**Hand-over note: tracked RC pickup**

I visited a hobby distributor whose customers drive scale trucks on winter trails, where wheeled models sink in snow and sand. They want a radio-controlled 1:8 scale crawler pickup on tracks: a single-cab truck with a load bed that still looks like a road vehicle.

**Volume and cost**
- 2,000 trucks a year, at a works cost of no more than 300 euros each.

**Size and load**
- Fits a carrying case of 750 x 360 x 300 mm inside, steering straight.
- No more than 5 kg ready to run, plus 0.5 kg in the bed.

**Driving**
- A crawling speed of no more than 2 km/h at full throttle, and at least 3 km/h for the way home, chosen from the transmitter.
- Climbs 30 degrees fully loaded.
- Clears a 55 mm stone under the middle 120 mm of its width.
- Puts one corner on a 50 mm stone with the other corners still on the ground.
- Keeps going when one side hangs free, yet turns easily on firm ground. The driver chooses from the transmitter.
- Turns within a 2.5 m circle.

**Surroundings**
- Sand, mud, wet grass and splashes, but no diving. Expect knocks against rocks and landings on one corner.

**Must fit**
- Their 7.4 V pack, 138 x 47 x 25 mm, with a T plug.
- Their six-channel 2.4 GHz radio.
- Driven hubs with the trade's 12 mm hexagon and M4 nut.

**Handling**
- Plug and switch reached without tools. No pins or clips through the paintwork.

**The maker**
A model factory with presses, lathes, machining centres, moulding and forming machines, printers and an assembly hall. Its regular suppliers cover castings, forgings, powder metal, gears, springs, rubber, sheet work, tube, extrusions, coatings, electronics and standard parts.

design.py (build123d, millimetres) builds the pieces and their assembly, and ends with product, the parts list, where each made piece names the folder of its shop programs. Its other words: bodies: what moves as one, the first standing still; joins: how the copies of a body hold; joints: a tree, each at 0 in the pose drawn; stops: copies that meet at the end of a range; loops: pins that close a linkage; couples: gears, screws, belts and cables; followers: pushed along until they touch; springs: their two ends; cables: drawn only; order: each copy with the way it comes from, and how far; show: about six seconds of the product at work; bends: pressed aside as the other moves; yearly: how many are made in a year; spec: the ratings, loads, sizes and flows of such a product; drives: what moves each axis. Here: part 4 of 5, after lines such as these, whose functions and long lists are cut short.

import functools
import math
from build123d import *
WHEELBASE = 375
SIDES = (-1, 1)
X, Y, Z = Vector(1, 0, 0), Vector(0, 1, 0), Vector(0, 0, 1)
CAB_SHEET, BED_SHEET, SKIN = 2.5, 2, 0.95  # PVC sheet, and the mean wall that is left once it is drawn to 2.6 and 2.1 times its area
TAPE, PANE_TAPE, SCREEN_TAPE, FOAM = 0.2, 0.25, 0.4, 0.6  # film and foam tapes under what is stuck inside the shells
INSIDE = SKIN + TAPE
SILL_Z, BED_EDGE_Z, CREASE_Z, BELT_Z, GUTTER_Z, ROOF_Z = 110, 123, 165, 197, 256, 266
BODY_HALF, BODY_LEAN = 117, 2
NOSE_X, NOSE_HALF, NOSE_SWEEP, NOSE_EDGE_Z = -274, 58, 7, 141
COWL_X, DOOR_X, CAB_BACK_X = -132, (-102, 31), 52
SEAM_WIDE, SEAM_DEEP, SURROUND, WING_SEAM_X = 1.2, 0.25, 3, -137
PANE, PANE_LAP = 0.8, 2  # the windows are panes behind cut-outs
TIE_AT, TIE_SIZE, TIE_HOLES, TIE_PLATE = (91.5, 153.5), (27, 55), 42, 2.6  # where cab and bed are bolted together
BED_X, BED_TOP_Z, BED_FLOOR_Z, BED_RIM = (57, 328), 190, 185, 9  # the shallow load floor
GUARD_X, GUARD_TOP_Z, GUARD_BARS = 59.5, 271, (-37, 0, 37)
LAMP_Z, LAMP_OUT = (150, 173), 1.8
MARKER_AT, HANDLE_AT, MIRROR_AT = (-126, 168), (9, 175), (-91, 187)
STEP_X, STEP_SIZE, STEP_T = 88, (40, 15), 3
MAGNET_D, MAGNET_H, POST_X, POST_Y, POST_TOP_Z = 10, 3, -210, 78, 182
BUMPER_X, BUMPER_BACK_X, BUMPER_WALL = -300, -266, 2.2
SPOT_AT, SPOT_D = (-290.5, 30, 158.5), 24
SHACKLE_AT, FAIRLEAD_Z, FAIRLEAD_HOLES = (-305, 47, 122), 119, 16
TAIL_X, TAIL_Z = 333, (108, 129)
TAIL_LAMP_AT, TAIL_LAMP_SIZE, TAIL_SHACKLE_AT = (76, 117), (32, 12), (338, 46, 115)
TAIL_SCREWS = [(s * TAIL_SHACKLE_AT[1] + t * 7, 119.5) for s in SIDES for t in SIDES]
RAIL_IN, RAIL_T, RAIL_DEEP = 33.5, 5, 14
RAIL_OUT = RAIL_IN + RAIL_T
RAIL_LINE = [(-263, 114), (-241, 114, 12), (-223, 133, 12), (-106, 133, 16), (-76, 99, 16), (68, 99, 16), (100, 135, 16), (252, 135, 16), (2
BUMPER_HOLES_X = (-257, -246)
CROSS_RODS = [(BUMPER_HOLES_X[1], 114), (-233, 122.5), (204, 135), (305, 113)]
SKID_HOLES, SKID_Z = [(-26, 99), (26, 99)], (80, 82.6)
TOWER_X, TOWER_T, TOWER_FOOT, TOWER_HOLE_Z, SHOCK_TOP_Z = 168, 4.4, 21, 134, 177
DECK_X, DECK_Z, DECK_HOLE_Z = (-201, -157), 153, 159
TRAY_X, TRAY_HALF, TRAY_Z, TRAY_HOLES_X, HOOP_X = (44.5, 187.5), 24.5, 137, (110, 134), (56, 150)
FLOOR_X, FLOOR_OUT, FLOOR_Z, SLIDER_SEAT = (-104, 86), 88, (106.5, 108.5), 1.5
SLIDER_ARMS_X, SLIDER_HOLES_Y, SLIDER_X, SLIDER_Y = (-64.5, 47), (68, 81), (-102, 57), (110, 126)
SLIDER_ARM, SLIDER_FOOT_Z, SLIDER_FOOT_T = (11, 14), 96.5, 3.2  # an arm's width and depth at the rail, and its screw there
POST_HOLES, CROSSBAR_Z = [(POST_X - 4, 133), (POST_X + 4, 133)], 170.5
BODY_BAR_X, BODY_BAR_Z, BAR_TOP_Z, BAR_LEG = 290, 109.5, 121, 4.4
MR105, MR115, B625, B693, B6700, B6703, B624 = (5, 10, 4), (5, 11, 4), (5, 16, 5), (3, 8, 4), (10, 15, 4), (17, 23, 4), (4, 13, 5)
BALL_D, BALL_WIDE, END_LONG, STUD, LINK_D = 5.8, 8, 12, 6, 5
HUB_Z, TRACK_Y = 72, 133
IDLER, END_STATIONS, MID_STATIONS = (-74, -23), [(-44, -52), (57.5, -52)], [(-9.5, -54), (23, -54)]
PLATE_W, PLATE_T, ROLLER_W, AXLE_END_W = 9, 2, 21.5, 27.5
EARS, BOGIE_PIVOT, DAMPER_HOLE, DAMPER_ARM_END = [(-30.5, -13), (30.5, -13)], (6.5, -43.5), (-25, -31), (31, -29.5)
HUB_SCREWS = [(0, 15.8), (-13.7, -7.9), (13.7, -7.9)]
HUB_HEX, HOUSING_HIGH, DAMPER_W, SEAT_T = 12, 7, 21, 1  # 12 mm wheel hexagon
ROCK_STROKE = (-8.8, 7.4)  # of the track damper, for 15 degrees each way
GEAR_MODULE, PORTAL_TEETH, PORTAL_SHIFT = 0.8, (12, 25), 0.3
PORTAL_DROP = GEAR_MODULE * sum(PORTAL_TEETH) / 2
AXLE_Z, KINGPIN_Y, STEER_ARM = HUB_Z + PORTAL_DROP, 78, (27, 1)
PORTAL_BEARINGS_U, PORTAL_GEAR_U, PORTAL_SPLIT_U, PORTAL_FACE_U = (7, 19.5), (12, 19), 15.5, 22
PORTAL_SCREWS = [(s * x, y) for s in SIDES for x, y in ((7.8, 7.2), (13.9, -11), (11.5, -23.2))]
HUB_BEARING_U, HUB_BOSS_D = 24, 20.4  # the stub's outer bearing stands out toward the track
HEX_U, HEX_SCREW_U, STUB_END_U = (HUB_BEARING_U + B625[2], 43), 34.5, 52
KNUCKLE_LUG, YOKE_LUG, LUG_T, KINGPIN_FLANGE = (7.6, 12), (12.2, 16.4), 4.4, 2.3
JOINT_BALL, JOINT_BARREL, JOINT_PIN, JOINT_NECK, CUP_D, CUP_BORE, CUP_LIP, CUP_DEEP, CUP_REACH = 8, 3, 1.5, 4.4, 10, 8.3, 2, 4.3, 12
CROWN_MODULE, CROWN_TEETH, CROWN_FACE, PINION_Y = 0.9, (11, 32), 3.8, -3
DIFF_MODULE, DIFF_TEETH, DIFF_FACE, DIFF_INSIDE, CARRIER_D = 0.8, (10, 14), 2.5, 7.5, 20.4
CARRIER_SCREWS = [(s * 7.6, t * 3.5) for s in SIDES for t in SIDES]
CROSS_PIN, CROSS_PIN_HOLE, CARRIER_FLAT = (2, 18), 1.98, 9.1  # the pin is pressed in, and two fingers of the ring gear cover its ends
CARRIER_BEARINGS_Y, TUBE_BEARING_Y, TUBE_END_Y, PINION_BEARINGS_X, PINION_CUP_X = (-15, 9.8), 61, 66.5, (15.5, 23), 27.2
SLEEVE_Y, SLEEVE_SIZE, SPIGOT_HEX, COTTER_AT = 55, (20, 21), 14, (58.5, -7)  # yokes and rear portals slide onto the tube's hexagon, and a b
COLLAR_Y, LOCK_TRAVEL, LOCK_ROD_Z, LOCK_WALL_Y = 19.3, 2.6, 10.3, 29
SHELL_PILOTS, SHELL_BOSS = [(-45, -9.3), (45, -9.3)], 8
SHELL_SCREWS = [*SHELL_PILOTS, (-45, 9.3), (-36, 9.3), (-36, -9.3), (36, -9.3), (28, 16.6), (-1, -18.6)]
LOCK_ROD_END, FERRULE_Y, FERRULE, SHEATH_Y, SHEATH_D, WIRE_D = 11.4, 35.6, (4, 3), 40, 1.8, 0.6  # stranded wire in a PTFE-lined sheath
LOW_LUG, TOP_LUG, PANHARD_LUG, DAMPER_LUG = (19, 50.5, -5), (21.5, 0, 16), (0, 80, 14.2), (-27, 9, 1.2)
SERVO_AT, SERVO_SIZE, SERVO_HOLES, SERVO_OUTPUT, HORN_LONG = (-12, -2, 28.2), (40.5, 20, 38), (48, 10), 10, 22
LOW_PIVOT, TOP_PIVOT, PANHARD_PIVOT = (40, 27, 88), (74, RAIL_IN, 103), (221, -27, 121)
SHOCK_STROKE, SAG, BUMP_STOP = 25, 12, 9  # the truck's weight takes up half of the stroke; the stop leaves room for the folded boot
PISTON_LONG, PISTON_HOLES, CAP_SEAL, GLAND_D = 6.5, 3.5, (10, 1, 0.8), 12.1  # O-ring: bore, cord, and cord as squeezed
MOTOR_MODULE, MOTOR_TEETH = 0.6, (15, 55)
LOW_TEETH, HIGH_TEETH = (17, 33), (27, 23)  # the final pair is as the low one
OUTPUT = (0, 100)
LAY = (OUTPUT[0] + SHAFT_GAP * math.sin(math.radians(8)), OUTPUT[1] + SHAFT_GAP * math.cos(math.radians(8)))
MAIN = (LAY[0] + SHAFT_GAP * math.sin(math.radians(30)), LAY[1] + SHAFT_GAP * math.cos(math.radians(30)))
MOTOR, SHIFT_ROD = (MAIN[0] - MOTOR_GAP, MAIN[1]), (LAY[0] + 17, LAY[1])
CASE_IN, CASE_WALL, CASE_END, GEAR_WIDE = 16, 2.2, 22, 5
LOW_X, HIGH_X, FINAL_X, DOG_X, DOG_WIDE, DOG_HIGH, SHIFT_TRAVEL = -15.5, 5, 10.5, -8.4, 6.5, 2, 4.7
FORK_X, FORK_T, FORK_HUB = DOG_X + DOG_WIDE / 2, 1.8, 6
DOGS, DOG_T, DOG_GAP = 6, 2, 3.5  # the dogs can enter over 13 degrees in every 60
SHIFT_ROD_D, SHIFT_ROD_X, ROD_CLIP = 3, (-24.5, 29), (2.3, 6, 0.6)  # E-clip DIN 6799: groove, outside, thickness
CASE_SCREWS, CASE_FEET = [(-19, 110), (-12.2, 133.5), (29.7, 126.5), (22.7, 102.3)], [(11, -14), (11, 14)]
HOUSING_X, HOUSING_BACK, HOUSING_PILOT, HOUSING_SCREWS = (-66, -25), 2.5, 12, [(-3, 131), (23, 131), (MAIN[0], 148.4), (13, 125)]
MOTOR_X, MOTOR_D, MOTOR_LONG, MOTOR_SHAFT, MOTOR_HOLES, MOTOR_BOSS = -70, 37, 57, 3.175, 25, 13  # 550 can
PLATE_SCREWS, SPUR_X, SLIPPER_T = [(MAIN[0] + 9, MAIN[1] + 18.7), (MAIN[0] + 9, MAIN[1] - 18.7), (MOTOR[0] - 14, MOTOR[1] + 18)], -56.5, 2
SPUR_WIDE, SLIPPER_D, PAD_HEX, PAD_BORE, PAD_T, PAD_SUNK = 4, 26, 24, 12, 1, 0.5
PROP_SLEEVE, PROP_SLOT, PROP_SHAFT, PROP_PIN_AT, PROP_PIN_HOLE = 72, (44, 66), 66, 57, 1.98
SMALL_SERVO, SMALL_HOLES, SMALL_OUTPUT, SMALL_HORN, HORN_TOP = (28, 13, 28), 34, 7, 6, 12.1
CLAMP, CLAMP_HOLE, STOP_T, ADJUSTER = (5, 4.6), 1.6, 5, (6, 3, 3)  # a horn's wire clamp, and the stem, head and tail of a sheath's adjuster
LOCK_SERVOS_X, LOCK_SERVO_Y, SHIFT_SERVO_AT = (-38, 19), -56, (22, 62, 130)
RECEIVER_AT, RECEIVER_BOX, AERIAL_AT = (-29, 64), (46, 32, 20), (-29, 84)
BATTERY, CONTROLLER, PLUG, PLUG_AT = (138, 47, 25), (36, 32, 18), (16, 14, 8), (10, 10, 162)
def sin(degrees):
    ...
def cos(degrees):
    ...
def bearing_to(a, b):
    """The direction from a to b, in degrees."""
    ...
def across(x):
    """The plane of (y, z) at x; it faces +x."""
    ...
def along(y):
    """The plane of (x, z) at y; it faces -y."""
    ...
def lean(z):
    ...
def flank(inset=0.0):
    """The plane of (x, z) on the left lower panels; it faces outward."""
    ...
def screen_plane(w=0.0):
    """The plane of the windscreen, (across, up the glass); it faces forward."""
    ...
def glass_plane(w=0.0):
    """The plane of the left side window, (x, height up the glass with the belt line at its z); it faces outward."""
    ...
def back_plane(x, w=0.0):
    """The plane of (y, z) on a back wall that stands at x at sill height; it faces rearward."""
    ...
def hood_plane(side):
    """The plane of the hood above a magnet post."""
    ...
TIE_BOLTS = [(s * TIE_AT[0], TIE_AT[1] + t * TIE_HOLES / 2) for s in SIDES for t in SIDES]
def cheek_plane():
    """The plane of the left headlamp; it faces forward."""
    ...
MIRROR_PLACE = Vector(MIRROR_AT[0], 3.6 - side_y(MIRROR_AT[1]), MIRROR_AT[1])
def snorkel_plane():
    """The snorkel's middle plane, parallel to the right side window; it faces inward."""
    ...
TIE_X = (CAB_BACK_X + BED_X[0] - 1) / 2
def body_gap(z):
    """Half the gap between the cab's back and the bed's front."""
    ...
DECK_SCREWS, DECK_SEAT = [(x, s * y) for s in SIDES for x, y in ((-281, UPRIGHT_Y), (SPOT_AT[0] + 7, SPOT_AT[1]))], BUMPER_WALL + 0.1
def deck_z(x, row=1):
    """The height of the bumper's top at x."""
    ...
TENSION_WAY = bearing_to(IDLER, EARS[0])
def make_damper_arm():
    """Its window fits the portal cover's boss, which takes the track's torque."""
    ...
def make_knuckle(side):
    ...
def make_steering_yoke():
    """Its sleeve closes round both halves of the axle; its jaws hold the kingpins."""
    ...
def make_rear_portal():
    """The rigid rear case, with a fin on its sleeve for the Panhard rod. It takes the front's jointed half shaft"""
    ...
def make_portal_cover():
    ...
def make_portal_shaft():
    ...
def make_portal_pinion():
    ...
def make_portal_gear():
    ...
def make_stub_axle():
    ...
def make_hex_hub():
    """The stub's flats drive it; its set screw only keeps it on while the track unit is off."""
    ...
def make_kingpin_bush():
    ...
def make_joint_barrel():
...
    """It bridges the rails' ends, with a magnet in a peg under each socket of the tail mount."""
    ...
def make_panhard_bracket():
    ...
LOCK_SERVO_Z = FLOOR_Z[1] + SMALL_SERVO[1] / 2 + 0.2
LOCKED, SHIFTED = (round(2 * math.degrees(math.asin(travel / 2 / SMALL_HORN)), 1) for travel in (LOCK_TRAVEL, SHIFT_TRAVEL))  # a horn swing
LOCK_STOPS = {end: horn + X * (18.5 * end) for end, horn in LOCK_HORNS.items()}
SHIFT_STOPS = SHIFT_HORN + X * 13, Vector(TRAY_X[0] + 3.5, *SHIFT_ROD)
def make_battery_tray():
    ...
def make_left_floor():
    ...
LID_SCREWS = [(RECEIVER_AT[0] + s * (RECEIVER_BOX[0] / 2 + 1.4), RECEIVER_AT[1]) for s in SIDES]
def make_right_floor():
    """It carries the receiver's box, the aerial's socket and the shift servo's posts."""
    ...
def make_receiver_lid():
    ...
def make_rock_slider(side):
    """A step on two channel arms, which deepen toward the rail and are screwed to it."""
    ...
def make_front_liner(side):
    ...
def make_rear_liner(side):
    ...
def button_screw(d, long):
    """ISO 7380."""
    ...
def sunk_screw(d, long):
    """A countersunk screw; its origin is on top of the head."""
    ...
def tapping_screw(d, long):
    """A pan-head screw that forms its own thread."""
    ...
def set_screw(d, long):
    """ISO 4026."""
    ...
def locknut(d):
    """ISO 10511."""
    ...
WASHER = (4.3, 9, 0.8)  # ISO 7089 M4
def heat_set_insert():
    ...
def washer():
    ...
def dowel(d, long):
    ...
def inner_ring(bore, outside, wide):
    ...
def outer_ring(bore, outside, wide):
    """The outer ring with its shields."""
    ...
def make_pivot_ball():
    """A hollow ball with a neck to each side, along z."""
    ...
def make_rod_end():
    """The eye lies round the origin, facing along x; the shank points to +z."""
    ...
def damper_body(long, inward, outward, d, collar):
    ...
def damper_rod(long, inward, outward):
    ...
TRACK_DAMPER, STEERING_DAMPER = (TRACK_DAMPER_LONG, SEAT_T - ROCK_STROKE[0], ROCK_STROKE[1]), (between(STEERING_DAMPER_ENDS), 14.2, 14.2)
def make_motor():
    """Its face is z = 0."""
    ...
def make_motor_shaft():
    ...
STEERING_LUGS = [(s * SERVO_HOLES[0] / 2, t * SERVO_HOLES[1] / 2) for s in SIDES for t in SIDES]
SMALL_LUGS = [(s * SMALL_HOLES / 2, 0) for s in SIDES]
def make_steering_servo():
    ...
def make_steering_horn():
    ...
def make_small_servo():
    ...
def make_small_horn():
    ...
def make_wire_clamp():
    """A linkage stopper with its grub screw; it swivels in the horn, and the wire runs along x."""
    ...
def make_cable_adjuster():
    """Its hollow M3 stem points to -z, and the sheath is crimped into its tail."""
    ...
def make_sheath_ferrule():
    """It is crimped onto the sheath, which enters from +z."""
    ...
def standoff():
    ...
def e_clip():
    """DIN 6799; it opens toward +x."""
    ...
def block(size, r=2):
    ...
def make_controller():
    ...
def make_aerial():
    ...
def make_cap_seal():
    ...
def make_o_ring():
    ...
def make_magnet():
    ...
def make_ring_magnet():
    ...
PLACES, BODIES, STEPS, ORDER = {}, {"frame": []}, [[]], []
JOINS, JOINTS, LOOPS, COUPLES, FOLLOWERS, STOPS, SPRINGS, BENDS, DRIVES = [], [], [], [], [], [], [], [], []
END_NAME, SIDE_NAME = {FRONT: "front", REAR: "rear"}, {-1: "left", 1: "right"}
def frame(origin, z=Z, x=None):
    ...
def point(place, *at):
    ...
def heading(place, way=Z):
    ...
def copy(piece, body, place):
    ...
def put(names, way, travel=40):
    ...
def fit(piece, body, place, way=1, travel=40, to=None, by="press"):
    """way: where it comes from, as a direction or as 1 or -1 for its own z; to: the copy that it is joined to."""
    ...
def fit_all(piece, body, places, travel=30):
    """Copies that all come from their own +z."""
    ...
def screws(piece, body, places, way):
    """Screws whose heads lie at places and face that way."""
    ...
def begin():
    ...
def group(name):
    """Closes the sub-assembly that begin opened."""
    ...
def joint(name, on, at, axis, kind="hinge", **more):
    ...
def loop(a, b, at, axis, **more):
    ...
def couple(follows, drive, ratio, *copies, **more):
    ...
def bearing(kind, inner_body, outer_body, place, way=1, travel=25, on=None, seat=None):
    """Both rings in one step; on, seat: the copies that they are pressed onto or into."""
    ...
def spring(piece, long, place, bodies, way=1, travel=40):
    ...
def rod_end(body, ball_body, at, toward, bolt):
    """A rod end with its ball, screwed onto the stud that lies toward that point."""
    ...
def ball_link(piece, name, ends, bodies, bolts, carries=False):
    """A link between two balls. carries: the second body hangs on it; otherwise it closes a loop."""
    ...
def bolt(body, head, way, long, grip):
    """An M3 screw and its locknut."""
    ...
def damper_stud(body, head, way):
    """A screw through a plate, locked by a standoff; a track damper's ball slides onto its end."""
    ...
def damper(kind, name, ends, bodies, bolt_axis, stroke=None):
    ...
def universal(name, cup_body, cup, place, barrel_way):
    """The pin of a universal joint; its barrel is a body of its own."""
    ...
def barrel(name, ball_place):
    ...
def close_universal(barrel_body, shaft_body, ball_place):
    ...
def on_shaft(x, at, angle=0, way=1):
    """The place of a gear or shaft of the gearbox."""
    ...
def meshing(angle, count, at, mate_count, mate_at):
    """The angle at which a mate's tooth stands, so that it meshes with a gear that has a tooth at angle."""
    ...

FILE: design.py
def gearbox():
    output = 90
    lay = meshing(output, LOW_TEETH[1], OUTPUT, LOW_TEETH[0], LAY)
    main = meshing(lay, LOW_TEETH[1], LAY, LOW_TEETH[0], MAIN)
    high = min((meshing(main, HIGH_TEETH[0], MAIN, HIGH_TEETH[1], LAY) + 360 * k / HIGH_TEETH[1] for k in range(HIGH_TEETH[1])), key=lambda a: abs(sin((a - lay) * DOGS / 2)))
    motor = meshing(main, MOTOR_TEETH[1], MAIN, MOTOR_TEETH[0], MOTOR)
    shafts = {"output shaft": OUTPUT, "lay shaft": LAY, "main shaft": MAIN}
    free_gears = []
    for piece, place in (("Low gear", on_shaft(LOW_X, LAY, lay)), ("High gear", on_shaft(HIGH_X + GEAR_WIDE, LAY, high, -1))):
        begin()
        gear = fit(piece, piece.lower(), place)
        fit("Gear bush", piece.lower(), place * Pos(0, 0, -0.4), -1, 10, gear)
        free_gears.append((gear, group(piece.lower())))
    (low_gear, low_group), (high_gear, high_group) = free_gears
    begin()
    fit("Shift rod", "shift rod", on_shaft(0, SHIFT_ROD))
    spring("Saver spring", SAVER_SPRING[2], on_shaft(ROD_COLLAR_X[1], SHIFT_ROD), ("shift rod", "shift fork"), 1, 50)
    fork_copy = fit("Shift fork", "shift fork", on_shaft(FORK_X, LAY, bearing_to(LAY, SHIFT_ROD) - 90))
    clip = fit("E-clip 2.3", "shift rod", on_shaft(CLIP_X, SHIFT_ROD, 180), Y, 8)
    selector = group("selector")
    begin()
    fit("Lay shaft", "lay shaft", on_shaft(0, LAY, lay))
    ring = fit("Dog ring", "dog ring", on_shaft(DOG_X, LAY, lay))
    put(selector, Y, 15)
    put(low_group, -X)
    lay_group = group("lay shaft")
    begin()
    main_shaft = fit("Main shaft", "main shaft", on_shaft(0, MAIN, main))
    low_pinion = fit("Low pinion", "main shaft", on_shaft(LOW_X + GEAR_WIDE, MAIN, main, -1), 1, 70)
    main_group = group("main shaft")
    begin()
    fit("Motor plate", "frame", across(MOTOR_X).location)
    motor_parts = [copy("Motor", "frame", on_shaft(MOTOR_X, MOTOR)), copy("Motor shaft", "motor", on_shaft(MOTOR_X, MOTOR, motor))]
    put(motor_parts, -X)
    screws("Screw M3x8", "frame", [(HOUSING_X[0], *at) for at in MOTOR_SCREWS], X)
    pinion_place = on_shaft(SPUR_X + SPUR_WIDE + 1, MOTOR, motor, -1)
    motor_pinion = fit("Motor pinion", "motor", pinion_place, -1)
    fit("Set screw M3x3", "motor", pinion_place * frame((4.3, 0, 8.5), X), 1, 6)
    motor_group = group("motor")
    begin()
    case = fit("Front case", "frame", Pos())
    for body, at in shafts.items():
        bearing("MR105", body, "frame", on_shaft(-CASE_IN - MR105[2], at), 1, 30)
    fit("Output shaft", "output shaft", on_shaft(0, OUTPUT, output), 1, 60)
    put(lay_group, X, 50)
    put(main_group, X, 90)
    put(high_group, X)
    high_pinion = fit("High pinion", "main shaft", on_shaft(HIGH_X, MAIN, main))
    final_pinion = fit("Low pinion", "lay shaft", on_shaft(FINAL_X, LAY, lay))
    final_gear = fit("Final gear", "output shaft", on_shaft(FINAL_X, OUTPUT, output))
    for body, at in shafts.items():
        bearing("MR105", body, "frame", on_shaft(CASE_IN, at))
    spring("Shift spring", SHIFT_SPRING[2], on_shaft(CLIP_X + ROD_CLIP[2], SHIFT_ROD), ("shift rod", "frame"), 1, 45)
    fit("Rear case", "frame", Pos(), X)
    screws("Tapping screw 2.9x16", "frame", [(8, *at) for at in CASE_SCREWS], X)
    fit("Spur housing", "frame", Pos(), -X, 60)
    screws("Tapping screw 2.9x9.5", "frame", [(HOUSING_X[1] - HOUSING_BACK, *at) for at in HOUSING_SCREWS], -X)
    fit("Slipper sleeve", "main shaft", on_shaft(0, MAIN), -1, 55)
    spring("Slipper spring", 0, on_shaft(SLIPPER_SPRING[0], MAIN), ["main shaft"] * 2, -1)
    fit("Slipper plate", "main shaft", on_shaft(SLIPPER_X[1], MAIN, main), -1)
    fit("Spur bush", "main shaft", on_shaft(SLIPPER_X[0] + 0.3, MAIN, main), -1)
    fit("Slipper pad", "main shaft", on_shaft(SLIPPER_X[1] - PAD_T, MAIN, main), -1)
    spur = fit("Spur gear", "main shaft", on_shaft(SPUR_X, MAIN, main), -1)
    fit("Slipper pad", "main shaft", on_shaft(SLIPPER_X[0], MAIN, main), -1)
    fit("Slipper plate", "main shaft", on_shaft(SLIPPER_X[0] - SLIPPER_T, MAIN, main), -1)
    fit("Washer M4", "main shaft", on_shaft(SLIPPER_X[0] - SLIPPER_T, MAIN, main, -1))
    fit("Locknut M4", "main shaft", on_shaft(SLIPPER_X[0] - SLIPPER_T - WASHER[2], MAIN, main, -1))  # it sets the slipper, with the motor plate off
    bearing("693", "main shaft", "frame", on_shaft(MOTOR_X, MAIN), -1, 10, on=main_shaft)
    put(motor_group, -X)
    screws("Tapping screw 2.9x9.5", "frame", [(MOTOR_X, *at) for at in PLATE_SCREWS], -X)
    for body, at in {**shafts, "motor": MOTOR}.items():
        joint(body, "frame", (MOTOR_X if body == "motor" else 0, *at), X)
    joint("low gear", "frame", (LOW_X + 2, *LAY), X)
    joint("high gear", "frame", (HIGH_X + 2, *LAY), X)
    joint("dog ring", "lay shaft", (DOG_X + 3, *LAY), X, "slide")
    joint("shift rod", "frame", (0, *SHIFT_ROD), X, "slide")
    joint("shift fork", "shift rod", (FORK_X + FORK_HUB / 2, *SHIFT_ROD), X, "slide", range=[-DOG_HIGH, 0])
    FOLLOWERS.append({"joint": "shift fork", "between": [fork_copy, clip], "toward": 1})
    couple("dog ring", "shift rod", 1, ring, fork_copy)
    couple("main shaft", "motor", -MOTOR_TEETH[0] / MOTOR_TEETH[1], spur, motor_pinion)
    couple("low gear", "main shaft", -LOW_TEETH[0] / LOW_TEETH[1], low_gear, low_pinion)
    couple("lay shaft", "low gear", 1, ring, low_gear)  # low gear, 84:1 in all; once shifted the ring takes the high gear instead, 37:1
    couple("high gear", "main shaft", -HIGH_TEETH[0] / HIGH_TEETH[1], high_gear, high_pinion)
    couple("output shaft", "lay shaft", -LOW_TEETH[0] / LOW_TEETH[1], final_gear, final_pinion)
    DRIVES.append({"joint": "motor", "by": motor_parts, "rated": 0.04, "peak": 0.19, "speed": 66000})
    return group("gearbox")


def propeller_shaft(end):
    name, axle = f"{END_NAME[end]} propeller", f"{END_NAME[end]} pinion"
    near = frame((end * (CASE_END + 0.2 + CUP_REACH), *OUTPUT), X * -end, -Z)
    far = axle_place(end) * frame((PINION_CUP_X + CUP_REACH, PINION_Y, 0), -X, Z)
    way = (far.position - near.position).normalized()
    sleeve_place, shaft_place = frame(near.position, way, Y.cross(way)), frame(far.position, -way, Y.cross(way))
    halves = []
    for part, piece, ball, cup_place, cup_body in (("sleeve", "Propeller sleeve", sleeve_place, near, "output shaft"), ("shaft", "Propeller shaft", shaft_place, far, axle)):
        begin()
        rod = fit(piece, f"{name} {part}", ball)
        barrel(f"{name} {part} barrel", ball)
        cup = fit("Drive cup", cup_body, cup_place, 1, 10)
        universal(f"{name} {part} barrel", cup_body, cup, cup_place, ball)
        halves.append(group(f"{name} {part}"))
    begin()
    put(halves[0], way)
    put(halves[1], way)
    fit("Pin 2x8", f"{name} shaft", shaft_place * frame((0, -4, PROP_PIN_AT), Y), 1, 10, rod)
    joint(f"{name} sleeve", f"{name} sleeve barrel", near.position, heading(sleeve_place, X))
    joint(f"{name} shaft", f"{name} sleeve", point(shaft_place, 0, 0, PROP_PIN_AT), way, "slide")
    close_universal(f"{name} shaft barrel", f"{name} shaft", shaft_place)
    return group(name), [(near, "output shaft"), (far, axle)]


def outward(place, s, y, z=0):
    """A frame at y out from the middle, with its z outward and its y up."""
    return place * frame((0, s * y, z), Y * s, X * -s)


def differential(end):
    place, name = axle_place(end), END_NAME[end]
    carrier, planets, sides = f"{name} carrier", [], {}
    begin()
    cup = fit("Carrier", carrier, outward(place, 1, 0))
    sides[1] = fit("Side gear", f"{name} long side", outward(place, 1, 0), -1, 20)
    for k, s in enumerate(SIDES):
        planets.append(fit("Planet gear", f"{name} planet {k + 1}", place * frame((0, 0, 0), Z * s, Y), heading(place, -Y), 20))
        joint(f"{name} planet {k + 1}", carrier, point(place, 0, 0, 5 * s), heading(place, Z * s))
    fit("Pin {}x{}".format(*CROSS_PIN), carrier, place * Pos(0, 0, -CROSS_PIN[1] / 2), 1, 25, cup)
    sides[-1] = fit("Side gear", f"{name} short side", outward(place, -1, 0), 1, 20)
    ring_place = outward(place, -1, -PINION_Y)
    ring = fit("Ring gear", carrier, ring_place, 1, 20)
    screws("Sunk screw M2x8", carrier, [point(ring_place, *at, 7) for at in CARRIER_SCREWS], heading(ring_place))
    for s, y in zip(SIDES, CARRIER_BEARINGS_Y):
        bearing("6700", carrier, f"{name} axle", outward(place, 1, y), s, 12)
    joint(carrier, f"{name} axle", place.position, heading(place, Y))
    ratio = DIFF_TEETH[1] / DIFF_TEETH[0]
    for k in (0, 1):
        couple(f"{name} planet {k + 1}", f"{name} long side", -ratio, planets[k], sides[1])
    couple(f"{name} short side", f"{name} planet 1", 1 / ratio, sides[-1], planets[0])
    return group(f"{name} differential"), ring


def portal(end, s):
    """s: the side in the axle's own frame."""
    place, name = axle_place(end), f"{END_NAME[end]} {SIDE_NAME[-s * end]}"
    axle, half = f"{END_NAME[end]} axle", f"{END_NAME[end]} {'long' if s > 0 else 'short'} side"
    knuckle, drive, stub = f"{name} knuckle" if end == FRONT else axle, f"{name} portal", f"{name} sprocket"
    top, low = outward(place, s, KINGPIN_Y), outward(place, s, KINGPIN_Y, -PORTAL_DROP)
    ball, out = top * Rot(0, 180, 0), heading(top)
    begin()
    fit("Half shaft", half, ball)
    barrel(f"{name} barrel", ball)
    cup = fit("Portal shaft", drive, top, 1, 10)
    universal(f"{name} barrel", drive, cup, top, ball)
    bearing("6700", drive, knuckle, top * Pos(0, 0, PORTAL_BEARINGS_U[0]), -1, 95)
    shaft_group = group(f"{name} half shaft")
    fit("Steering yoke" if end == FRONT else "Rear portal", axle, top, 1, 15)
    bolt(axle, point(place, SLEEVE_SIZE[0] / 2, s * COTTER_AT[0], COTTER_AT[1]), heading(place, X), 25, SLEEVE_SIZE[0])
    if end == FRONT:
        fit("Left knuckle" if s < 0 else "Right knuckle", knuckle, top)
        for t in SIDES:
            fit("Kingpin bush", knuckle, top * frame((0, t * KNUCKLE_LUG[1], 0), Y * t), 1, 8)
            screws("Tapping screw 2.9x13", knuckle, [point(top, 0, t * (YOKE_LUG[1] + 0.15 + KINGPIN_FLANGE), 0)], Z * t)
    put(shaft_group, out, 100)
    pinion = fit("Portal pinion", drive, top * Pos(0, 0, PORTAL_GEAR_U[0]))
    bearing("MR115", stub, knuckle, low * Pos(0, 0, PORTAL_BEARINGS_U[0]))
    fit("Stub axle", stub, low)
    gear = fit("Portal gear", stub, low * Pos(0, 0, PORTAL_GEAR_U[0] + 0.1), 1, 45)
    bearing("MR105", drive, knuckle, top * Pos(0, 0, PORTAL_BEARINGS_U[1]), 1, 40)
    bearing("625", stub, knuckle, low * Pos(0, 0, HUB_BEARING_U), 1, 40)
    fit("Portal cover", knuckle, top, 1, 45)
    hub = Vector(low.position.X, 0, HUB_Z)
    at = lambda x, z, y: hub + Vector(x, y * out.Y, z)
    begin()
    fit("Damper arm", knuckle, frame(at(0, 0, KINGPIN_Y + PORTAL_FACE_U + PLATE_T / 2) + Y * (PLATE_T / 2), -Y, X))
    damper_stud(knuckle, at(*DAMPER_ARM_END, KINGPIN_Y + PORTAL_FACE_U), out)
    ends = [at(*eye, TRACK_Y - DAMPER_W) for eye in (DAMPER_HOLE, DAMPER_ARM_END)]
    put(damper("Track damper", f"{name} damper", ends, (f"{name} track", knuckle), Y, ROCK_STROKE), out)
    fit("Locknut M3", knuckle, frame(ends[1] + out * (BALL_WIDE / 2), out), 1, 6)
    put(group(f"{name} damper arm"), out)
    screws("Tapping screw 2.2x16", knuckle, [point(top, *p, PORTAL_FACE_U + PLATE_T) for p in PORTAL_SCREWS], out)
    fit("Hex hub", stub, low)
    fit("Set screw M3x4", stub, low * frame((6, 0, HEX_SCREW_U), X), 1, 6)
    if end == FRONT:
        joint(knuckle, axle, top.position, Z)
    joint(half, f"{END_NAME[end]} carrier", point(place, 0, 6 * s, 0), heading(place, Y))
    joint(drive, knuckle, point(top, 0, 0, 15), out)
    joint(stub, knuckle, point(low, 0, 0, 15), out)
    close_universal(f"{name} barrel", half, ball)
    couple(stub, drive, -PORTAL_TEETH[0] / PORTAL_TEETH[1], gear, pinion)


def steering():
    axle, (x, y, z) = "front axle", SERVO_AT
    case = frame(on_axle(FRONT, x, y, z), -X, -Y)
    horn = frame(on_axle(FRONT, x, y - SERVO_OUTPUT, z), -X, Y)
    parts = [copy("Steering servo", axle, case), copy("Steering horn", "steering", horn)]
    put(parts, -X, 45)
    screws("Tapping screw 2.9x9.5", axle, [point(case, *at, 2.5) for at in STEERING_LUGS], -X)
    joint("steering", axle, point(horn, 0, 0, 9), -X, range=[-38, 38])
    DRIVES.append({"joint": "steering", "by": parts, "rated": 0.7, "peak": 1.47, "speed": 350})
    knuckles = ["front left knuckle", "front right knuckle"]
    put(damper("Steering damper", "steering damper", STEERING_DAMPER_ENDS, (knuckles[1], axle), Z), -X)
    bolt(axle, on_axle(FRONT, *DAMPER_LUG) - Z * 2, -Z, 16, BALL_WIDE + 4)
    put(ball_link("Tie rod", "tie rod", TIE_ROD_ENDS, knuckles, (Z, Z)), -X)
    put(ball_link("Drag link", "drag link", DRAG_LINK_ENDS, ("steering", knuckles[0]), (X, Z)), -X)
    screws("Screw M3x12", "steering", [DRAG_LINK_ENDS[0] - X * (BALL_WIDE / 2)], -X)
    for s, knuckle in zip(SIDES, knuckles):
        bolt(knuckle, arm_ball(FRONT, s, 1) + Z * (BALL_WIDE / 2), Z, 25, 2 * BALL_WIDE + 4)


def cup_screw(place, body):
    fit("Set screw M3x3", body, place * frame((CUP_D / 2, 0, CUP_REACH - 3.5), X), 1, 5)


def axle(end, propeller, cup):
    place, name = axle_place(end), END_NAME[end]
    body, away = f"{name} axle", heading(place, -X)
    diff, ring = differential(end)
    begin()
    collar = fit("Lock collar", f"{name} lock collar", outward(place, 1, COLLAR_Y))
    fork_place = outward(place, 1, COLLAR_Y + 3.5)
    fork_copy = fit("Lock fork", f"{name} lock fork", fork_place, Z, 15)
    spring("Lock spring", LOCK_SPRING[2], fork_place * Pos(0, LOCK_ROD_Z, 0.9), (f"{name} lock fork", body), 1, 22)
    lock = group(f"{name} lock")
    begin()
    housing = fit("Axle housing", body, place)
    for x, way in zip(PINION_BEARINGS_X, SIDES):
        bearing("MR115", f"{name} pinion", body, place * frame((x, PINION_Y, 0), X), way, 30)
    pinion = fit("Drive pinion", f"{name} pinion", place * frame((0, PINION_Y, 0), X, Z), -1, 45)
    put(diff, away)
    put(lock, away)
    fit("Sheath ferrule", body, outward(place, 1, FERRULE_Y, LOCK_ROD_Z), away)
    for s in SIDES:
        bearing("MR105", f"{name} {'long' if s > 0 else 'short'} side", body, outward(place, s, TUBE_BEARING_Y), away)
    fit(f"{name.capitalize()} axle cover", body, place, away)
    screws("Tapping screw 2.9x16", body, [point(place, -SHELL_BOSS, y, z) for y, z in SHELL_SCREWS], away)
    for s in SIDES:
        portal(end, s)
    put(propeller, -away, 12)
    cup_screw(*cup)
    for s in UPPER_LINKS[end]:
        put(ball_link("Upper link", f"{name} {SIDE_NAME[s]} upper link", upper_link_ends(end, s), ("frame", body), (Y, Y)), Z)
    bolt(body, upper_link_ends(end, -1)[1] - Y * (BALL_WIDE / 2), -Y, 25 if end == FRONT else 18, len(UPPER_LINKS[end]) * BALL_WIDE + LUG_T)
    if end == FRONT:
        steering()
    joint(f"{name} pinion", body, point(place, 20, PINION_Y, 0), heading(place, X))
    couple(f"{name} carrier", f"{name} pinion", CROWN_TEETH[0] / CROWN_TEETH[1], ring, pinion)
    joint(f"{name} lock collar", f"{name} long side", fork_place.position, heading(place, Y), "slide")
    joint(f"{name} lock fork", body, point(place, 0, LOCK_WALL_Y, LOCK_ROD_Z), heading(place, Y), "slide")
    couple(f"{name} lock collar", f"{name} lock fork", 1, collar, fork_copy)
    return group(body)


def shock(end, s):
    name, (low, high) = f"{END_NAME[end]} {SIDE_NAME[s]} shock", shock_ends(end, s)
    place, way, rod = frame(low, high - low), (high - low).normalized(), name + " rod"
    begin()
    stem = fit("Shock rod", rod, place)
    piston = fit("Piston", rod, place * Pos(0, 0, PISTON_Z), 1, 8)
    plunger = group(rod)
    begin()
    body = fit("Shock body", name, place)
    fit("O-ring", name, place * Pos(0, 0, SHOCK_BOTTOM + 2.05), 1, 50)
    fit("Rod guide", name, place * Pos(0, 0, SHOCK_BOTTOM + 2.9), 1, 50, body)
    put(plunger, way, 85)
    spring("Shock spring", SHOCK_SPRING[2], place * Pos(0, 0, SHOCK_ROOF) * Rot(180, 0, 0), (name, rod), -1, 50)
    fit("Cap seal", name, place * Pos(0, 0, GLAND_Z + CAP_SEAL[2] / 2), 1, 8)
    fit("Shock cap", name, place, 1, 8)
    rod_end(name, "frame", high, low, Y)
    stop = fit("Bump stop", rod, place * Pos(0, 0, END_LONG), -1, 20, stem)
    boot = fit("Shock boot", rod, place, -1)
    foot = rod_end(rod, f"{END_NAME[end]} axle", low, high, Y)
    JOINS.append([boot, foot, "press"])  # the rubber is stretched over the shank
    BENDS.append([boot, body])
    joint(name, "frame", high, way, "ball")
    joint(rod, name, point(place, 0, 0, SHOCK_BOTTOM + 3), way, "slide", range=[-SAG, SHOCK_STROKE - SAG], lifted=True)
    STOPS.extend([{"joint": rod, "at": -SAG, "between": [piston, body]}, {"joint": rod, "at": SHOCK_STROKE - SAG, "between": [stop, body]}])
    loop(rod, f"{END_NAME[end]} axle", low, Y, type="ball")
    return group(name)

def track_unit(end, s):
    name = f"{END_NAME[end]} {SIDE_NAME[s]}"
    track, sprocket, out = f"{name} track", f"{name} sprocket", Y * s
    middle = Vector(end * WHEELBASE / 2, s * TRACK_Y, HUB_Z)
    at = lambda p, y=0: middle + Vector(p[0], y, p[1])
    flat = lambda p, y=0, angle=0: frame(at(p, y), -Y, (cos(angle), 0, sin(angle)))
    facing = lambda p, w, t: frame(at(p, t * w), Y * t, X * -t)
    seat, push = PLATE_W + PLATE_T, Vector(cos(TENSION_WAY), 0, sin(TENSION_WAY))
    begin()
    fit("Tension eye", track, flat(EARS[0], 0, TENSION_WAY + 180))
    fit("Tension screw", track, frame(at(IDLER) + push * 9, push), -1, 12)
    fit("Idler arm", track, flat(IDLER, 0, TENSION_WAY), -push, 10)
    tensioner = group(f"{name} tensioner")
    begin()
    fit("Track plate", track, flat((0, 0), seat if s < 0 else -PLATE_W))
    damper_stud(track, at(DAMPER_HOLE, -s * PLATE_W), -out)
    inner_plate = group(f"{name} inner plate")
    begin()
    put(inner_plate, out) if s < 0 else fit("Track plate", track, flat((0, 0), seat))
    fit_all("Plate spacer", track, [flat(p, PLATE_W) for p in EARS])
    fit("Bogie", track, flat((0, 0)))
    fit_all("Roller axle", track, [flat(p) for p in END_STATIONS], 45)
    fit_all("Plain axle", track, [flat(p) for p in MID_STATIONS], 45)
    put(tensioner, -Y, 45)
    fit("Plain axle", track, flat(IDLER), 1, 45)
    wheel = fit("Sprocket", sprocket, facing((0, 0), 0, s), -Y)
    fit("Track plate", track, flat((0, 0), -PLATE_W)) if s < 0 else put(inner_plate, -out)
    rollers = []
    for t in SIDES:
        screws("Screw M3x8", track, [at(p, t * seat) for p in EARS], Y * t)
        screws("Tapping screw 2.9x9.5", track, [at(BOGIE_PIVOT, t * seat)], Y * t)
        bearing("6703", sprocket, track, facing((0, 0), seat, t))
        fit("Hub housing", track, facing((0, 0), seat, t))
        screws("Cap screw M2x5", track, [at(p, t * (seat + 3)) for p in HUB_SCREWS], Y * t)
        stations = [IDLER, END_STATIONS[0], *MID_STATIONS, END_STATIONS[1]]
        fit_all("Roller spacer", track, [facing(p, seat, t) for p in stations])
        for k, p in enumerate(stations):
            body, place = f"{name} {'outer' if t == s else 'inner'} roller {k + 1}", frame(at(p, t * ROLLER_W), Y * -t, X)
            rollers.append((body, fit("Middle roller" if p in MID_STATIONS else "End roller", body, place, -1, 20)))
            bearing("624", track, body, place, -1, 15, seat=rollers[-1][1])
            joint(body, track, point(place, 0, 0, B624[2] / 2), out)
        fit_all("Locknut M4", track, [facing(p, ROLLER_W, t) for p in stations], 10)
    belt, cord = (copy(piece, track, flat((0, 0))) for piece in ("Belt", "Belt cord"))
    JOINS.append([belt, cord, "overmould"])
    STEPS[-1].extend({"put": [part], "in_place": "wound"} for part in (cord, belt))  # an endless belt, stretched over the rollers with the tension screw run in
    put(group(track), out, 50)
    fit("Locknut M4", sprocket, facing((0, 0), HEX_U[1] + KINGPIN_Y - TRACK_Y + 3, s))
    fit("Hub cap", sprocket, facing((0, 0), 18.4, s), 1, 10, wheel)
    fit("Locknut M3", track, facing(DAMPER_HOLE, DAMPER_W + BALL_WIDE / 2, -s), 1, 6)
    joint(track, f"{name} knuckle" if end == FRONT else "rear axle", middle, Y)
    for body, roller_copy in rollers:
        couple(body, sprocket, None, roller_copy, wheel, belt=belt)


def rail_screws(piece, places, s, outside=0.0):
    screws(piece, "frame", [(x, s * (RAIL_OUT + outside), z) for x, z in places], Y * s)


def on_rail(x, s):
    """A frame on a rail's outer face: z outward, y up."""
    return frame((x, s * RAIL_OUT, 0), Y * s, X * -s)


def small_servo(name, case, horn_way, swing, sense=1):
    horn = frame(point(case, SMALL_OUTPUT, 0, 0), heading(case), horn_way.cross(heading(case))) * Rot(0, 0, -sense * swing / 2)
    parts = [copy("Small servo", "frame", case), copy("Small horn", name, horn)]
    put(parts, Z)
    screws("Tapping screw 2.2x6.5", "frame", [point(case, *at, 1.6) for at in SMALL_LUGS], heading(case))
    fit("Wire clamp", name, frame(point(horn, 0, SMALL_HORN, HORN_TOP), heading(case), X), 1, 5)
    joint(name, "frame", point(horn, 0, 0, 5), heading(case) * sense, range=[0, swing])
    DRIVES.append({"joint": name, "by": parts, "rated": 0.045, "peak": 0.09, "speed": 500})


def adjuster(stop, way):
    fit("Cable adjuster", "frame", frame(stop + X * (way * (STOP_T / 2 + 1)), X * way), 1, ADJUSTER[0] + 1)


def floors():
    for s in SIDES:
        side = SIDE_NAME[s].capitalize()
        begin()
        floor = fit(f"{side} floor", "frame", Pos())
        fit(f"{side} rock slider", "frame", Pos(), -Z)
        screws("Tapping screw 2.9x9.5", "frame", [(x, s * y, FLOOR_Z[1] + SLIDER_SEAT) for x in SLIDER_ARMS_X for y in SLIDER_HOLES_Y], Z)
        if s < 0:
            for end, x in zip(ENDS, LOCK_SERVOS_X):
                small_servo(f"{END_NAME[end]} lock", frame((x, LOCK_SERVO_Y, LOCK_SERVO_Z), Y, X * end), Z, LOCKED, end)
                adjuster(LOCK_STOPS[end], end)
                couple(f"{END_NAME[end]} lock fork", f"{END_NAME[end]} lock", -LOCK_TRAVEL / LOCKED, cable=True)
        else:
            small_servo("shift", frame(SHIFT_SERVO_AT, Z, -Y), Y, SHIFTED)
            adjuster(SHIFT_STOPS[0], 1)
            couple("shift rod", "shift", SHIFT_TRAVEL / SHIFTED, cable=True)
            fit("Receiver", "frame", Pos(*RECEIVER_AT, FLOOR_Z[1]), to=floor, by="glue")
            fit("Receiver lid", "frame", Pos(*RECEIVER_AT, FLOOR_Z[1] + RECEIVER_BOX[2]))
            screws("Tapping screw 2.2x6.5", "frame", [(*at, FLOOR_Z[1] + RECEIVER_BOX[2] + 1.8) for at in LID_SCREWS], Z)
            fit("Aerial tube", "frame", Pos(*AERIAL_AT, FLOOR_Z[1] + 1), to=floor)
        put(group(f"{SIDE_NAME[s]} floor"), Y * s, 80)
        rail_screws("Screw M3x8", SLIDER_FEET, s, SLIDER_FOOT_T)


def shackle(at, bow):
    place = frame(at, Y.cross(bow), Y)
    fit("Shackle", "frame", place, X * math.copysign(1, at[0]), 15)
    screws("Tapping screw 2.2x13", "frame", [point(place, 6.5, 0, 0)], Y)


def front_bumper():
    begin()
    fit("Front bumper", "frame", Pos())
    for s in SIDES:
        place = frame((SPOT_AT[0], s * SPOT_AT[1], SPOT_AT[2]), -X, -Y)
        lamp = fit("Spot lamp", "frame", place, Z)
        fit("Lamp cage", "frame", place, to=lamp, by="glue")
    fit("Bull bar", "frame", Pos(), -X)
    screws("Tapping screw 2.2x9.5", "frame", [(x, y, deck_z(x) - DECK_SEAT) for x, y in DECK_SCREWS], -Z)
    fit("Fairlead", "frame", frame((BUMPER_X, 0, FAIRLEAD_Z), -X, -Y))
    screws("Tapping screw 2.2x9.5", "frame", [(BUMPER_X - 3, s * FAIRLEAD_HOLES, FAIRLEAD_Z) for s in SIDES], -X)
    for s in SIDES:
        shackle((SHACKLE_AT[0], s * SHACKLE_AT[1], SHACKLE_AT[2]), Z)
    return group("front bumper")


def other_side(plane, inward=False):
    """A plane's mirror image; its y keeps its direction."""
    flip = lambda v: Vector(v.X, -v.Y, v.Z)
    return Plane(flip(plane.origin), flip(plane.x_dir) * (1 if inward else -1), flip(plane.z_dir) * (-1 if inward else 1))


def both(plane, u=0, v=0):
    """The places of a symmetric piece on a left-hand plane and on its mirror image."""
    left = plane.shift_origin(plane.from_local_coords((u, v)))
    return left.location, other_side(left).location


def body_shell():
    trim = lambda piece, place, on, way=1, travel=25: fit(piece, "frame", place, way, travel, on, "glue")
    begin()
    bed = fit("Bed", "frame", Pos())
    rail = trim("Bed rail", Pos(0, 0, BED_TOP_Z), bed)
    trim("Cab guard", across(GUARD_X).location, rail, Z)
    trim("Left rear flare", flank().location, bed)
    trim("Right rear flare", other_side(flank(), True).location, bed, -1)
    for place in both(flank(INSIDE), STEP_X, BED_EDGE_Z):
        trim("Bed step", place * Rot(0, 180, 0), bed)
    for place in both(back_plane(BED_X[1] - 1.5 - SEAM_DEEP), -92, 174):
        trim("Tailgate latch", place * Rot(0, 0, 180 * (place.position.Y < 0)), bed)
    mount = trim("Tail mount", Pos(), bed, -Z)
    bumper = fit("Rear bumper", "frame", Pos(), X, 60)
    screws("Tapping screw 2.2x13", "frame", [(TAIL_X, *at) for at in TAIL_SCREWS], X)
    magnets = []
    for s in SIDES:
        trim("Tail lamp", frame((TAIL_X - 0.6, s * TAIL_LAMP_AT[0], TAIL_LAMP_AT[1] - 1.5), X, Y), bumper)
        shackle((TAIL_SHACKLE_AT[0], s * TAIL_SHACKLE_AT[1], TAIL_SHACKLE_AT[2]), -Z)
        magnets.append(trim("Magnet", Pos(BODY_BAR_X, s * POST_Y, BAR_TOP_Z), mount, -1))
    bed_group = group("bed")
    begin()
    cab = fit("Cab", "frame", Pos())
    trim("Windscreen", screen_plane(SKIN + SCREEN_TAPE + PANE).location, cab, -1, 10)
    trim("Side window", glass_plane(SKIN + PANE_TAPE + PANE).location, cab, -1, 10)
    trim("Side window", other_side(glass_plane(SKIN + PANE_TAPE), True).location, cab, 1, 10)
    trim("Back window", back_plane(CAB_BACK_X - 1, SKIN + PANE_TAPE + PANE).location, cab, -1, 10)
    trim("Left front flare", flank().location, cab)
    trim("Right front flare", other_side(flank(), True).location, cab, -1)
    trim("Grille", frame((NOSE_X + lean(sum(LAMP_Z) / 2), 0, sum(LAMP_Z) / 2), (-cos(BODY_LEAN), 0, sin(BODY_LEAN)), -Y), cab)
    for piece, places in (("Headlamp", both(cheek_plane())), ("Side marker", both(flank(), *MARKER_AT)), ("Door handle", both(flank(1.8), *HANDLE_AT))):
        for place in places:
            trim(piece, place, cab)
    trim("Snorkel", snorkel_plane().location, cab, -1)
    for s in SIDES:
        side = SIDE_NAME[s].capitalize()
        for piece in ("corner lamp", "indicator"):
            trim(f"{side} {piece}", Pos(), cab, Vector(-1, s, 0).normalized())
        trim(f"{side} mirror", Pos(MIRROR_PLACE.X, -s * MIRROR_PLACE.Y, MIRROR_PLACE.Z), cab, Y * s)
        tape = trim("Foam tape", hood_plane(s).offset(-SKIN - FOAM).location, cab, -1)
        wedge = trim("Magnet pad", Pos(POST_X, s * POST_Y, POST_TOP_Z), tape, -1)
        magnets.append(trim("Magnet", Pos(POST_X, s * POST_Y, POST_TOP_Z), wedge, -1))
    ties, reach = [Vector(TIE_X, s * TIE_AT[0], TIE_AT[1]) for s in SIDES], body_gap(TIE_AT[1]) + SKIN + FOAM + TIE_PLATE
    fit_all("Body spacer", "frame", [frame(at, X, Y) for at in ties])
    put(bed_group, X)
    for end, shell in zip(ENDS, (cab, bed)):
        for at in ties:
            clamp = frame(at + X * (end * reach), X * -end, Y * -end)
            cushion = trim("Clamp tape", clamp * Pos(0, 0, TIE_PLATE) * Rot(-BODY_LEAN, 0, 0), shell, -1, 10)
            trim("Body clamp", clamp, cushion, -1, 10)
    STEPS[-1].append({"put": [copy("Screw M3x20", "frame", frame((TIE_X - reach, *at), -X)) for at in TIE_BOLTS], "path": [[-22, 0, 0], [0, 0, -80]]})
    fit_all("Locknut M3", "frame", [frame((TIE_X + reach, *at), X) for at in TIE_BOLTS], 6)
    return group("body"), magnets


def truck():
    fit("Skid plate", "frame", Pos())
    put(gearbox(), Z, 90)
    screws("Tapping screw 2.2x9.5", "frame", [(end * x, y, SKID_Z[0]) for x, y in CASE_FEET for end in ENDS], -Z)
    fit("Rail", "frame", along(-RAIL_IN).location)
    fit_all("Cross rod", "frame", [frame((x, -RAIL_IN, z), Y) for x, z in CROSS_RODS], 70)
    begin()
    tray = fit("Battery tray", "frame", Pos())
    strap_feet = [Vector(x, s * (TRAY_HALF + 4.4), TRAY_Z + 9) for x in HOOP_X for s in SIDES]
    for at in strap_feet:
        fit("Insert M3x4", "frame", Pos(at), 1, 6, tray)
    adjuster(SHIFT_STOPS[1], 1)
    put(group("battery tray"), Z)
    fit("Panhard bracket", "frame", Pos(), Y, 15)
    fit("Rail", "frame", along(RAIL_OUT).location, -1)
    rail_screws("Tapping screw 2.9x13", PANHARD_HOLES, -1)
    deck = fit("Controller deck", "frame", Pos(), Z)
    fit("Body bar", "frame", Pos(BODY_BAR_X, 0, 0), Z)
    magnets = [fit("Magnet", "frame", Pos(BODY_BAR_X, s * POST_Y, BAR_TOP_Z - MAGNET_H), to="Body bar-1", by="glue") for s in SIDES]
    for s in SIDES:
        rail_screws("Tapping screw 2.9x13", [*SKID_HOLES, (TRAY_HOLES_X[0], 135)], s)
        rail_screws("Screw M3x10", CROSS_RODS[2:], s)
        rail_screws("Screw M3x10", [(BODY_BAR_X, BODY_BAR_Z)], s, BAR_LEG)
        fit_all("Shock tower", "frame", [on_rail(end * TOWER_X, s) for end in ENDS])
        rail_screws("Screw M3x10", TOWER_HOLES, s, TOWER_T)
        rail_screws("Tapping screw 2.9x13", [(-TOWER_X + t * 10.5, DECK_HOLE_Z) for t in SIDES], s, TOWER_T)
    fit("Speed controller", "frame", Pos(DECK_X[0] + 20, 0, DECK_Z + 2.2), to=deck, by="glue")
    fit("Switch", "frame", Pos(DECK_X[0] + 10, 25, DECK_Z + 2.2), to=deck, by="glue")
    fit_all("Tower brace", "frame", [Pos(end * TOWER_X, 0, SHOCK_TOP_Z) for end in ENDS])
    for end in ENDS:
        name, body = END_NAME[end], f"{END_NAME[end]} axle"
        prop, cups = propeller_shaft(end)
        STEPS[-1].append({"put": axle(end, prop, cups[1]), "path": [[12 * end, 0, 0], [0, 0, -90]]})
        cup_screw(*cups[0])
        for s in SIDES:
            low = lower_link_ends(end, s)
            put(ball_link("Lower link", f"{name} {SIDE_NAME[s]} lower link", low, ("frame", body), (Y, Y), s < 0), -Z)
            bolt("frame", Vector(low[0].X, s * RAIL_IN, low[0].Z), Y * s, 20, RAIL_IN - LOW_PIVOT[1] + BALL_WIDE)
            STEPS[-1].append({"put": shock(end, s), "path": [[0, 14 * s, 0], [0, 0, 110]]})
            foot, top = shock_ends(end, s)
            screws("Tapping screw 2.9x25", "frame", [top + Y * (s * BALL_WIDE / 2)], Y * s)
            bolt(body, foot + Y * (s * BALL_WIDE / 2), Y * s, 25, 2 * BALL_WIDE + LUG_T)
        for s in UPPER_LINKS[end]:
            bolt("frame", Vector(end * TOP_PIVOT[0], s * RAIL_OUT, TOP_PIVOT[2]), Y * s, 18, RAIL_T + BALL_WIDE)
    put(ball_link("Panhard rod", "panhard rod", PANHARD_ENDS, ("frame", "rear axle"), (Z, X)), X)
    screws("Tapping screw 2.9x16", "frame", [PANHARD_ENDS[0] - Z * (BALL_WIDE / 2)], -Z)
    bolt("rear axle", PANHARD_ENDS[1] + X * (BALL_WIDE / 2), X, 16, BALL_WIDE + 4)
    floors()
    for s in SIDES:
        side = SIDE_NAME[s].capitalize()
        fit(f"{side} front liner", "frame", Pos(), Y * s, 80)
        fit(f"{side} rear liner", "frame", Pos(), Y * s, 80)
        rail_screws("Screw M3x14", LINER_HOLES[FRONT][:1], s, 3.2)
        rail_screws("Tapping screw 2.9x16", LINER_HOLES[REAR][:1], s, 3.2)
        rail_screws("Screw M3x8", [LINER_HOLES[end][1] for end in ENDS], s, 3.2)
        fit("Body post", "frame", Pos(POST_X, s * RAIL_OUT, 0) * Rot(0, 0, 90 + 90 * s), Z, 60)
        rail_screws("Screw M3x8", POST_HOLES, s, 3.6)
        magnets.append(fit("Ring magnet", "frame", Pos(POST_X, s * POST_Y, POST_TOP_Z - MAGNET_H)))
        screws("Sunk screw 2.2x6.5", "frame", [(POST_X, s * POST_Y, POST_TOP_Z - 0.21)], Z)
    fit("Cross rod", "frame", frame((POST_X, -RAIL_IN, CROSSBAR_Z), Y), Z)
    for s in SIDES:
        rail_screws("Screw M3x14", [(POST_X, CROSSBAR_Z)], s, 3.6)
    put(front_bumper(), -X)
    for s in SIDES:
        for x, long in zip(BUMPER_HOLES_X, (8, 14)):
            rail_screws(f"Screw M3x{long}", [(x, RAIL_LINE[0][1])], s, 3.6)
    STEPS[-1].append({"put": [copy("Battery", "frame", Pos(sum(TRAY_X) / 2, 0, TRAY_Z))], "path": [[0, 0, 10], [135, 0, 0], [0, 0, 40]]})
    fit_all("Battery strap", "frame", [Pos(x, 0, TRAY_Z + 9) for x in HOOP_X])
    screws("Screw M3x8", "frame", [at + Z * 2.2 for at in strap_feet], Z)
    fit("T plug", "frame", Pos(PLUG_AT))
    for end in ENDS:
        for s in SIDES:
            track_unit(end, s)
    shell, body_magnets = body_shell()
    put(shell, Z, 120)
    JOINS.extend([a, b, "magnet"] for a, b in zip(body_magnets, magnets))
    ORDER.extend(STEPS.pop())


def tree_order():
    """The joints, each after the one that carries it."""
    reached, out = {"frame"}, []
    while len(out) < len(JOINTS):
        out += [j for j in JOINTS if j["on"] in reached and j["moves"] not in reached]
        reached |= {j["moves"] for j in out}
    return out


def placed(piece, part):
    return [place * part for place in PLACES[piece]]


truck()

if __name__ == "__main__":
    assembly = Compound(children=[
        *placed("Skid plate", make_skid_plate()),  # Skid plate
        *placed("Low gear", make_low_gear()),  # Low gear
        *placed("Gear bush", make_gear_bush()),  # Gear bush
        *placed("High gear", make_high_gear()),  # High gear
        *placed("Lay shaft", make_lay_shaft()),  # Lay shaft
        *placed("Dog ring", make_dog_ring()),  # Dog ring
        *placed("Shift fork", make_shift_fork()),  # Shift fork
        *placed("Shift rod", make_shift_rod()),  # Shift rod
        *placed("Saver spring", make_saver_spring()),  # Saver spring
        *placed("E-clip 2.3", e_clip()),  # E-clip 2.3
        *placed("Main shaft", make_main_shaft()),  # Main shaft
        *placed("Low pinion", make_low_pinion()),  # Low pinion
        *placed("Motor plate", make_motor_plate()),  # Motor plate
        *placed("Motor", make_motor()),  # Motor
        *placed("Motor shaft", make_motor_shaft()),  # Motor shaft
        *placed("Screw M3x8", button_screw(3, 8)),  # Screw M3x8
        *placed("Motor pinion", make_motor_pinion()),  # Motor pinion
        *placed("Set screw M3x3", set_screw(3, 3)),  # Set screw M3x3
        *placed("Front case", make_front_case()),  # Front case
        *placed("MR105 inner ring", inner_ring(*MR105)),  # MR105 inner ring
        *placed("MR105 outer ring", outer_ring(*MR105)),  # MR105 outer ring
        *placed("MR115 inner ring", inner_ring(*MR115)),  # MR115 inner ring
        *placed("MR115 outer ring", outer_ring(*MR115)),  # MR115 outer ring
        *placed("625 inner ring", inner_ring(*B625)),  # 625 inner ring
        *placed("625 outer ring", outer_ring(*B625)),  # 625 outer ring
        *placed("693 inner ring", inner_ring(*B693)),  # 693 inner ring
        *placed("693 outer ring", outer_ring(*B693)),  # 693 outer ring
        *placed("Output shaft", make_output_shaft()),  # Output shaft
        *placed("High pinion", make_high_pinion()),  # High pinion
        *placed("Final gear", make_final_gear()),  # Final gear
        *placed("Shift spring", make_shift_spring()),  # Shift spring
        *placed("Rear case", make_rear_case()),  # Rear case
        *placed("Tapping screw 2.9x16", tapping_screw(2.9, 16)),  # Tapping screw 2.9x16
        *placed("Spur housing", make_spur_housing()),  # Spur housing
        *placed("Tapping screw 2.9x9.5", tapping_screw(2.9, 9.5)),  # Tapping screw 2.9x9.5
        *placed("Slipper sleeve", make_slipper_sleeve()),  # Slipper sleeve
        *placed("Slipper spring", make_slipper_spring()),  # Slipper spring
        *placed("Slipper plate", make_slipper_plate()),  # Slipper plate
        *placed("Spur gear", make_spur_gear()),  # Spur gear
        *placed("Spur bush", make_spur_bush()),  # Spur bush
        *placed("Slipper pad", make_slipper_pad()),  # Slipper pad
        *placed("Washer M4", washer()),  # Washer M4
        *placed("Locknut M4", locknut(4)),  # Locknut M4
        *placed("Tapping screw 2.2x9.5", tapping_screw(2.2, 9.5)),  # Tapping screw 2.2x9.5
        *placed("Rail", make_rail()),  # Rail
        *placed("Cross rod", make_cross_rod()),  # Cross rod
        *placed("Battery tray", make_battery_tray()),  # Battery tray
        *placed("Insert M3x4", heat_set_insert()),  # Insert M3x4
        *placed("Panhard bracket", make_panhard_bracket()),  # Panhard bracket
        *placed("Tapping screw 2.9x13", tapping_screw(2.9, 13)),  # Tapping screw 2.9x13
        *placed("Controller deck", make_controller_deck()),  # Controller deck
        *placed("Body bar", make_body_bar()),  # Body bar
        *placed("Magnet", make_magnet()),  # Magnet
        *placed("Screw M3x10", button_screw(3, 10)),  # Screw M3x10
        *placed("Shock tower", make_shock_tower()),  # Shock tower
        *placed("Speed controller", make_controller()),  # Speed controller
        *placed("Switch", block((14, 8, 8), 1)),  # Switch
        *placed("Tower brace", make_tower_brace()),  # Tower brace
        *placed("Propeller sleeve", make_propeller_sleeve()),  # Propeller sleeve
        *placed("Joint barrel", make_joint_barrel()),  # Joint barrel
        *placed("Drive cup", make_drive_cup()),  # Drive cup
        *placed("Pin 1.5x10", dowel(1.5, 10)),  # Pin 1.5x10
        *placed("Propeller shaft", make_propeller_shaft()),  # Propeller shaft
        *placed("Pin 2x8", dowel(2, 8)),  # Pin 2x8
        *placed("Carrier", make_carrier()),  # Carrier
        *placed("Side gear", make_side_gear()),  # Side gear
        *placed("Planet gear", make_planet_gear()),  # Planet gear
        *placed("Pin 2x18", dowel(*CROSS_PIN)),  # Pin 2x18
        *placed("Ring gear", make_ring_gear()),  # Ring gear
        *placed("Sunk screw M2x8", sunk_screw(2, 8)),  # Sunk screw M2x8
        *placed("6700 inner ring", inner_ring(*B6700)),  # 6700 inner ring
        *placed("6700 outer ring", outer_ring(*B6700)),  # 6700 outer ring
        *placed("Lock collar", make_lock_collar()),  # Lock collar
        *placed("Lock fork", make_lock_fork()),  # Lock fork
        *placed("Lock spring", make_lock_spring()),  # Lock spring
        *placed("Sheath ferrule", make_sheath_ferrule()),  # Sheath ferrule
        *placed("Axle housing", make_axle_housing()),  # Axle housing
        *placed("Drive pinion", make_drive_pinion()),  # Drive pinion
        *placed("Front axle cover", make_front_axle_cover()),  # Front axle cover
        *placed("Half shaft", make_half_shaft()),  # Half shaft
        *placed("Portal shaft", make_portal_shaft()),  # Portal shaft
        *placed("Left knuckle", make_knuckle(-1)),  # Left knuckle
        *placed("Kingpin bush", make_kingpin_bush()),  # Kingpin bush
        *placed("Portal pinion", make_portal_pinion()),  # Portal pinion
        *placed("Stub axle", make_stub_axle()),  # Stub axle
        *placed("Portal gear", make_portal_gear()),  # Portal gear
        *placed("Portal cover", make_portal_cover()),  # Portal cover
        *placed("Hex hub", make_hex_hub()),  # Hex hub
        *placed("Set screw M3x4", set_screw(3, 4)),  # Set screw M3x4
        *placed("Damper arm", make_damper_arm()),  # Damper arm
        *placed("Standoff M3x6", standoff()),  # Standoff M3x6
        *placed("Tapping screw 2.2x16", tapping_screw(2.2, 16)),  # Tapping screw 2.2x16
        *placed("Track damper body", damper_body(*TRACK_DAMPER, 8.6, 12)),  # Track damper body
        *placed("Track damper rod", damper_rod(*TRACK_DAMPER)),  # Track damper rod
        *placed("Damper spring", make_damper_spring()),  # Damper spring
        *placed("Spring seat", make_spring_seat()),  # Spring seat
        *placed("Rod end", make_rod_end()),  # Rod end
        *placed("Pivot ball", make_pivot_ball()),  # Pivot ball
        *placed("Screw M3x20", button_screw(3, 20)),  # Screw M3x20
        *placed("Locknut M3", locknut(3)),  # Locknut M3
        *placed("Tapping screw 2.2x13", tapping_screw(2.2, 13)),  # Tapping screw 2.2x13
        *placed("Right knuckle", make_knuckle(1)),  # Right knuckle
        *placed("Upper link", make_upper_link()),  # Upper link
        *placed("Set screw M3x12", set_screw(3, 12)),  # Set screw M3x12
        *placed("Screw M3x25", button_screw(3, 25)),  # Screw M3x25
        *placed("Steering servo", make_steering_servo()),  # Steering servo
        *placed("Steering horn", make_steering_horn()),  # Steering horn
        *placed("Steering damper body", damper_body(*STEERING_DAMPER, 7.6, 2)),  # Steering damper body
        *placed("Steering damper rod", damper_rod(*STEERING_DAMPER)),  # Steering damper rod
        *placed("Screw M3x16", button_screw(3, 16)),  # Screw M3x16
        *placed("Tie rod", make_tie_rod()),  # Tie rod
        *placed("Drag link", make_drag_link()),  # Drag link
        *placed("Screw M3x12", button_screw(3, 12)),  # Screw M3x12
        *placed("Lower link", make_lower_link()),  # Lower link
        *placed("Shock rod", make_shock_rod()),  # Shock rod
        *placed("Piston", make_piston()),  # Piston
        *placed("Shock body", make_shock_body()),  # Shock body
        *placed("O-ring", make_o_ring()),  # O-ring
        *placed("Rod guide", make_rod_guide()),  # Rod guide
        *placed("Shock spring", make_shock_spring()),  # Shock spring
        *placed("Cap seal", make_cap_seal()),  # Cap seal
        *placed("Shock cap", make_shock_cap()),  # Shock cap
        *placed("Shock boot", make_shock_boot()),  # Shock boot
        *placed("Bump stop", make_bump_stop()),  # Bump stop
        *placed("Tapping screw 2.9x25", tapping_screw(2.9, 25)),  # Tapping screw 2.9x25
        *placed("Screw M3x18", button_screw(3, 18)),  # Screw M3x18
        *placed("Rear axle cover", make_rear_axle_cover()),  # Rear axle cover
        *placed("Rear portal", make_rear_portal()),  # Rear portal
        *placed("Steering yoke", make_steering_yoke()),  # Steering yoke
        *placed("Panhard rod", make_panhard_rod()),  # Panhard rod
        *placed("Left floor", make_left_floor()),  # Left floor
        *placed("Left rock slider", make_rock_slider(-1)),  # Left rock slider
        *placed("Small servo", make_small_servo()),  # Small servo
        *placed("Small horn", make_small_horn()),  # Small horn

        *placed("Wire clamp", make_wire_clamp()),  # Wire clamp
        *placed("Cable adjuster", make_cable_adjuster()),  # Cable adjuster
        *placed("Tapping screw 2.2x6.5", tapping_screw(2.2, 6.5)),  # Tapping screw 2.2x6.5
        *placed("Right floor", make_right_floor()),  # Right floor
        *placed("Right rock slider", make_rock_slider(1)),  # Right rock slider
        *placed("Receiver", block((36, 24, 13))),  # Receiver
        *placed("Receiver lid", make_receiver_lid()),  # Receiver lid
        *placed("Aerial tube", make_aerial()),  # Aerial tube
        *placed("Left front liner", make_front_liner(-1)),  # Left front liner
        *placed("Left rear liner", make_rear_liner(-1)),  # Left rear liner
        *placed("Screw M3x14", button_screw(3, 14)),  # Screw M3x14
        *placed("Body post", make_body_post()),  # Body post
        *placed("Ring magnet", make_ring_magnet()),  # Ring magnet
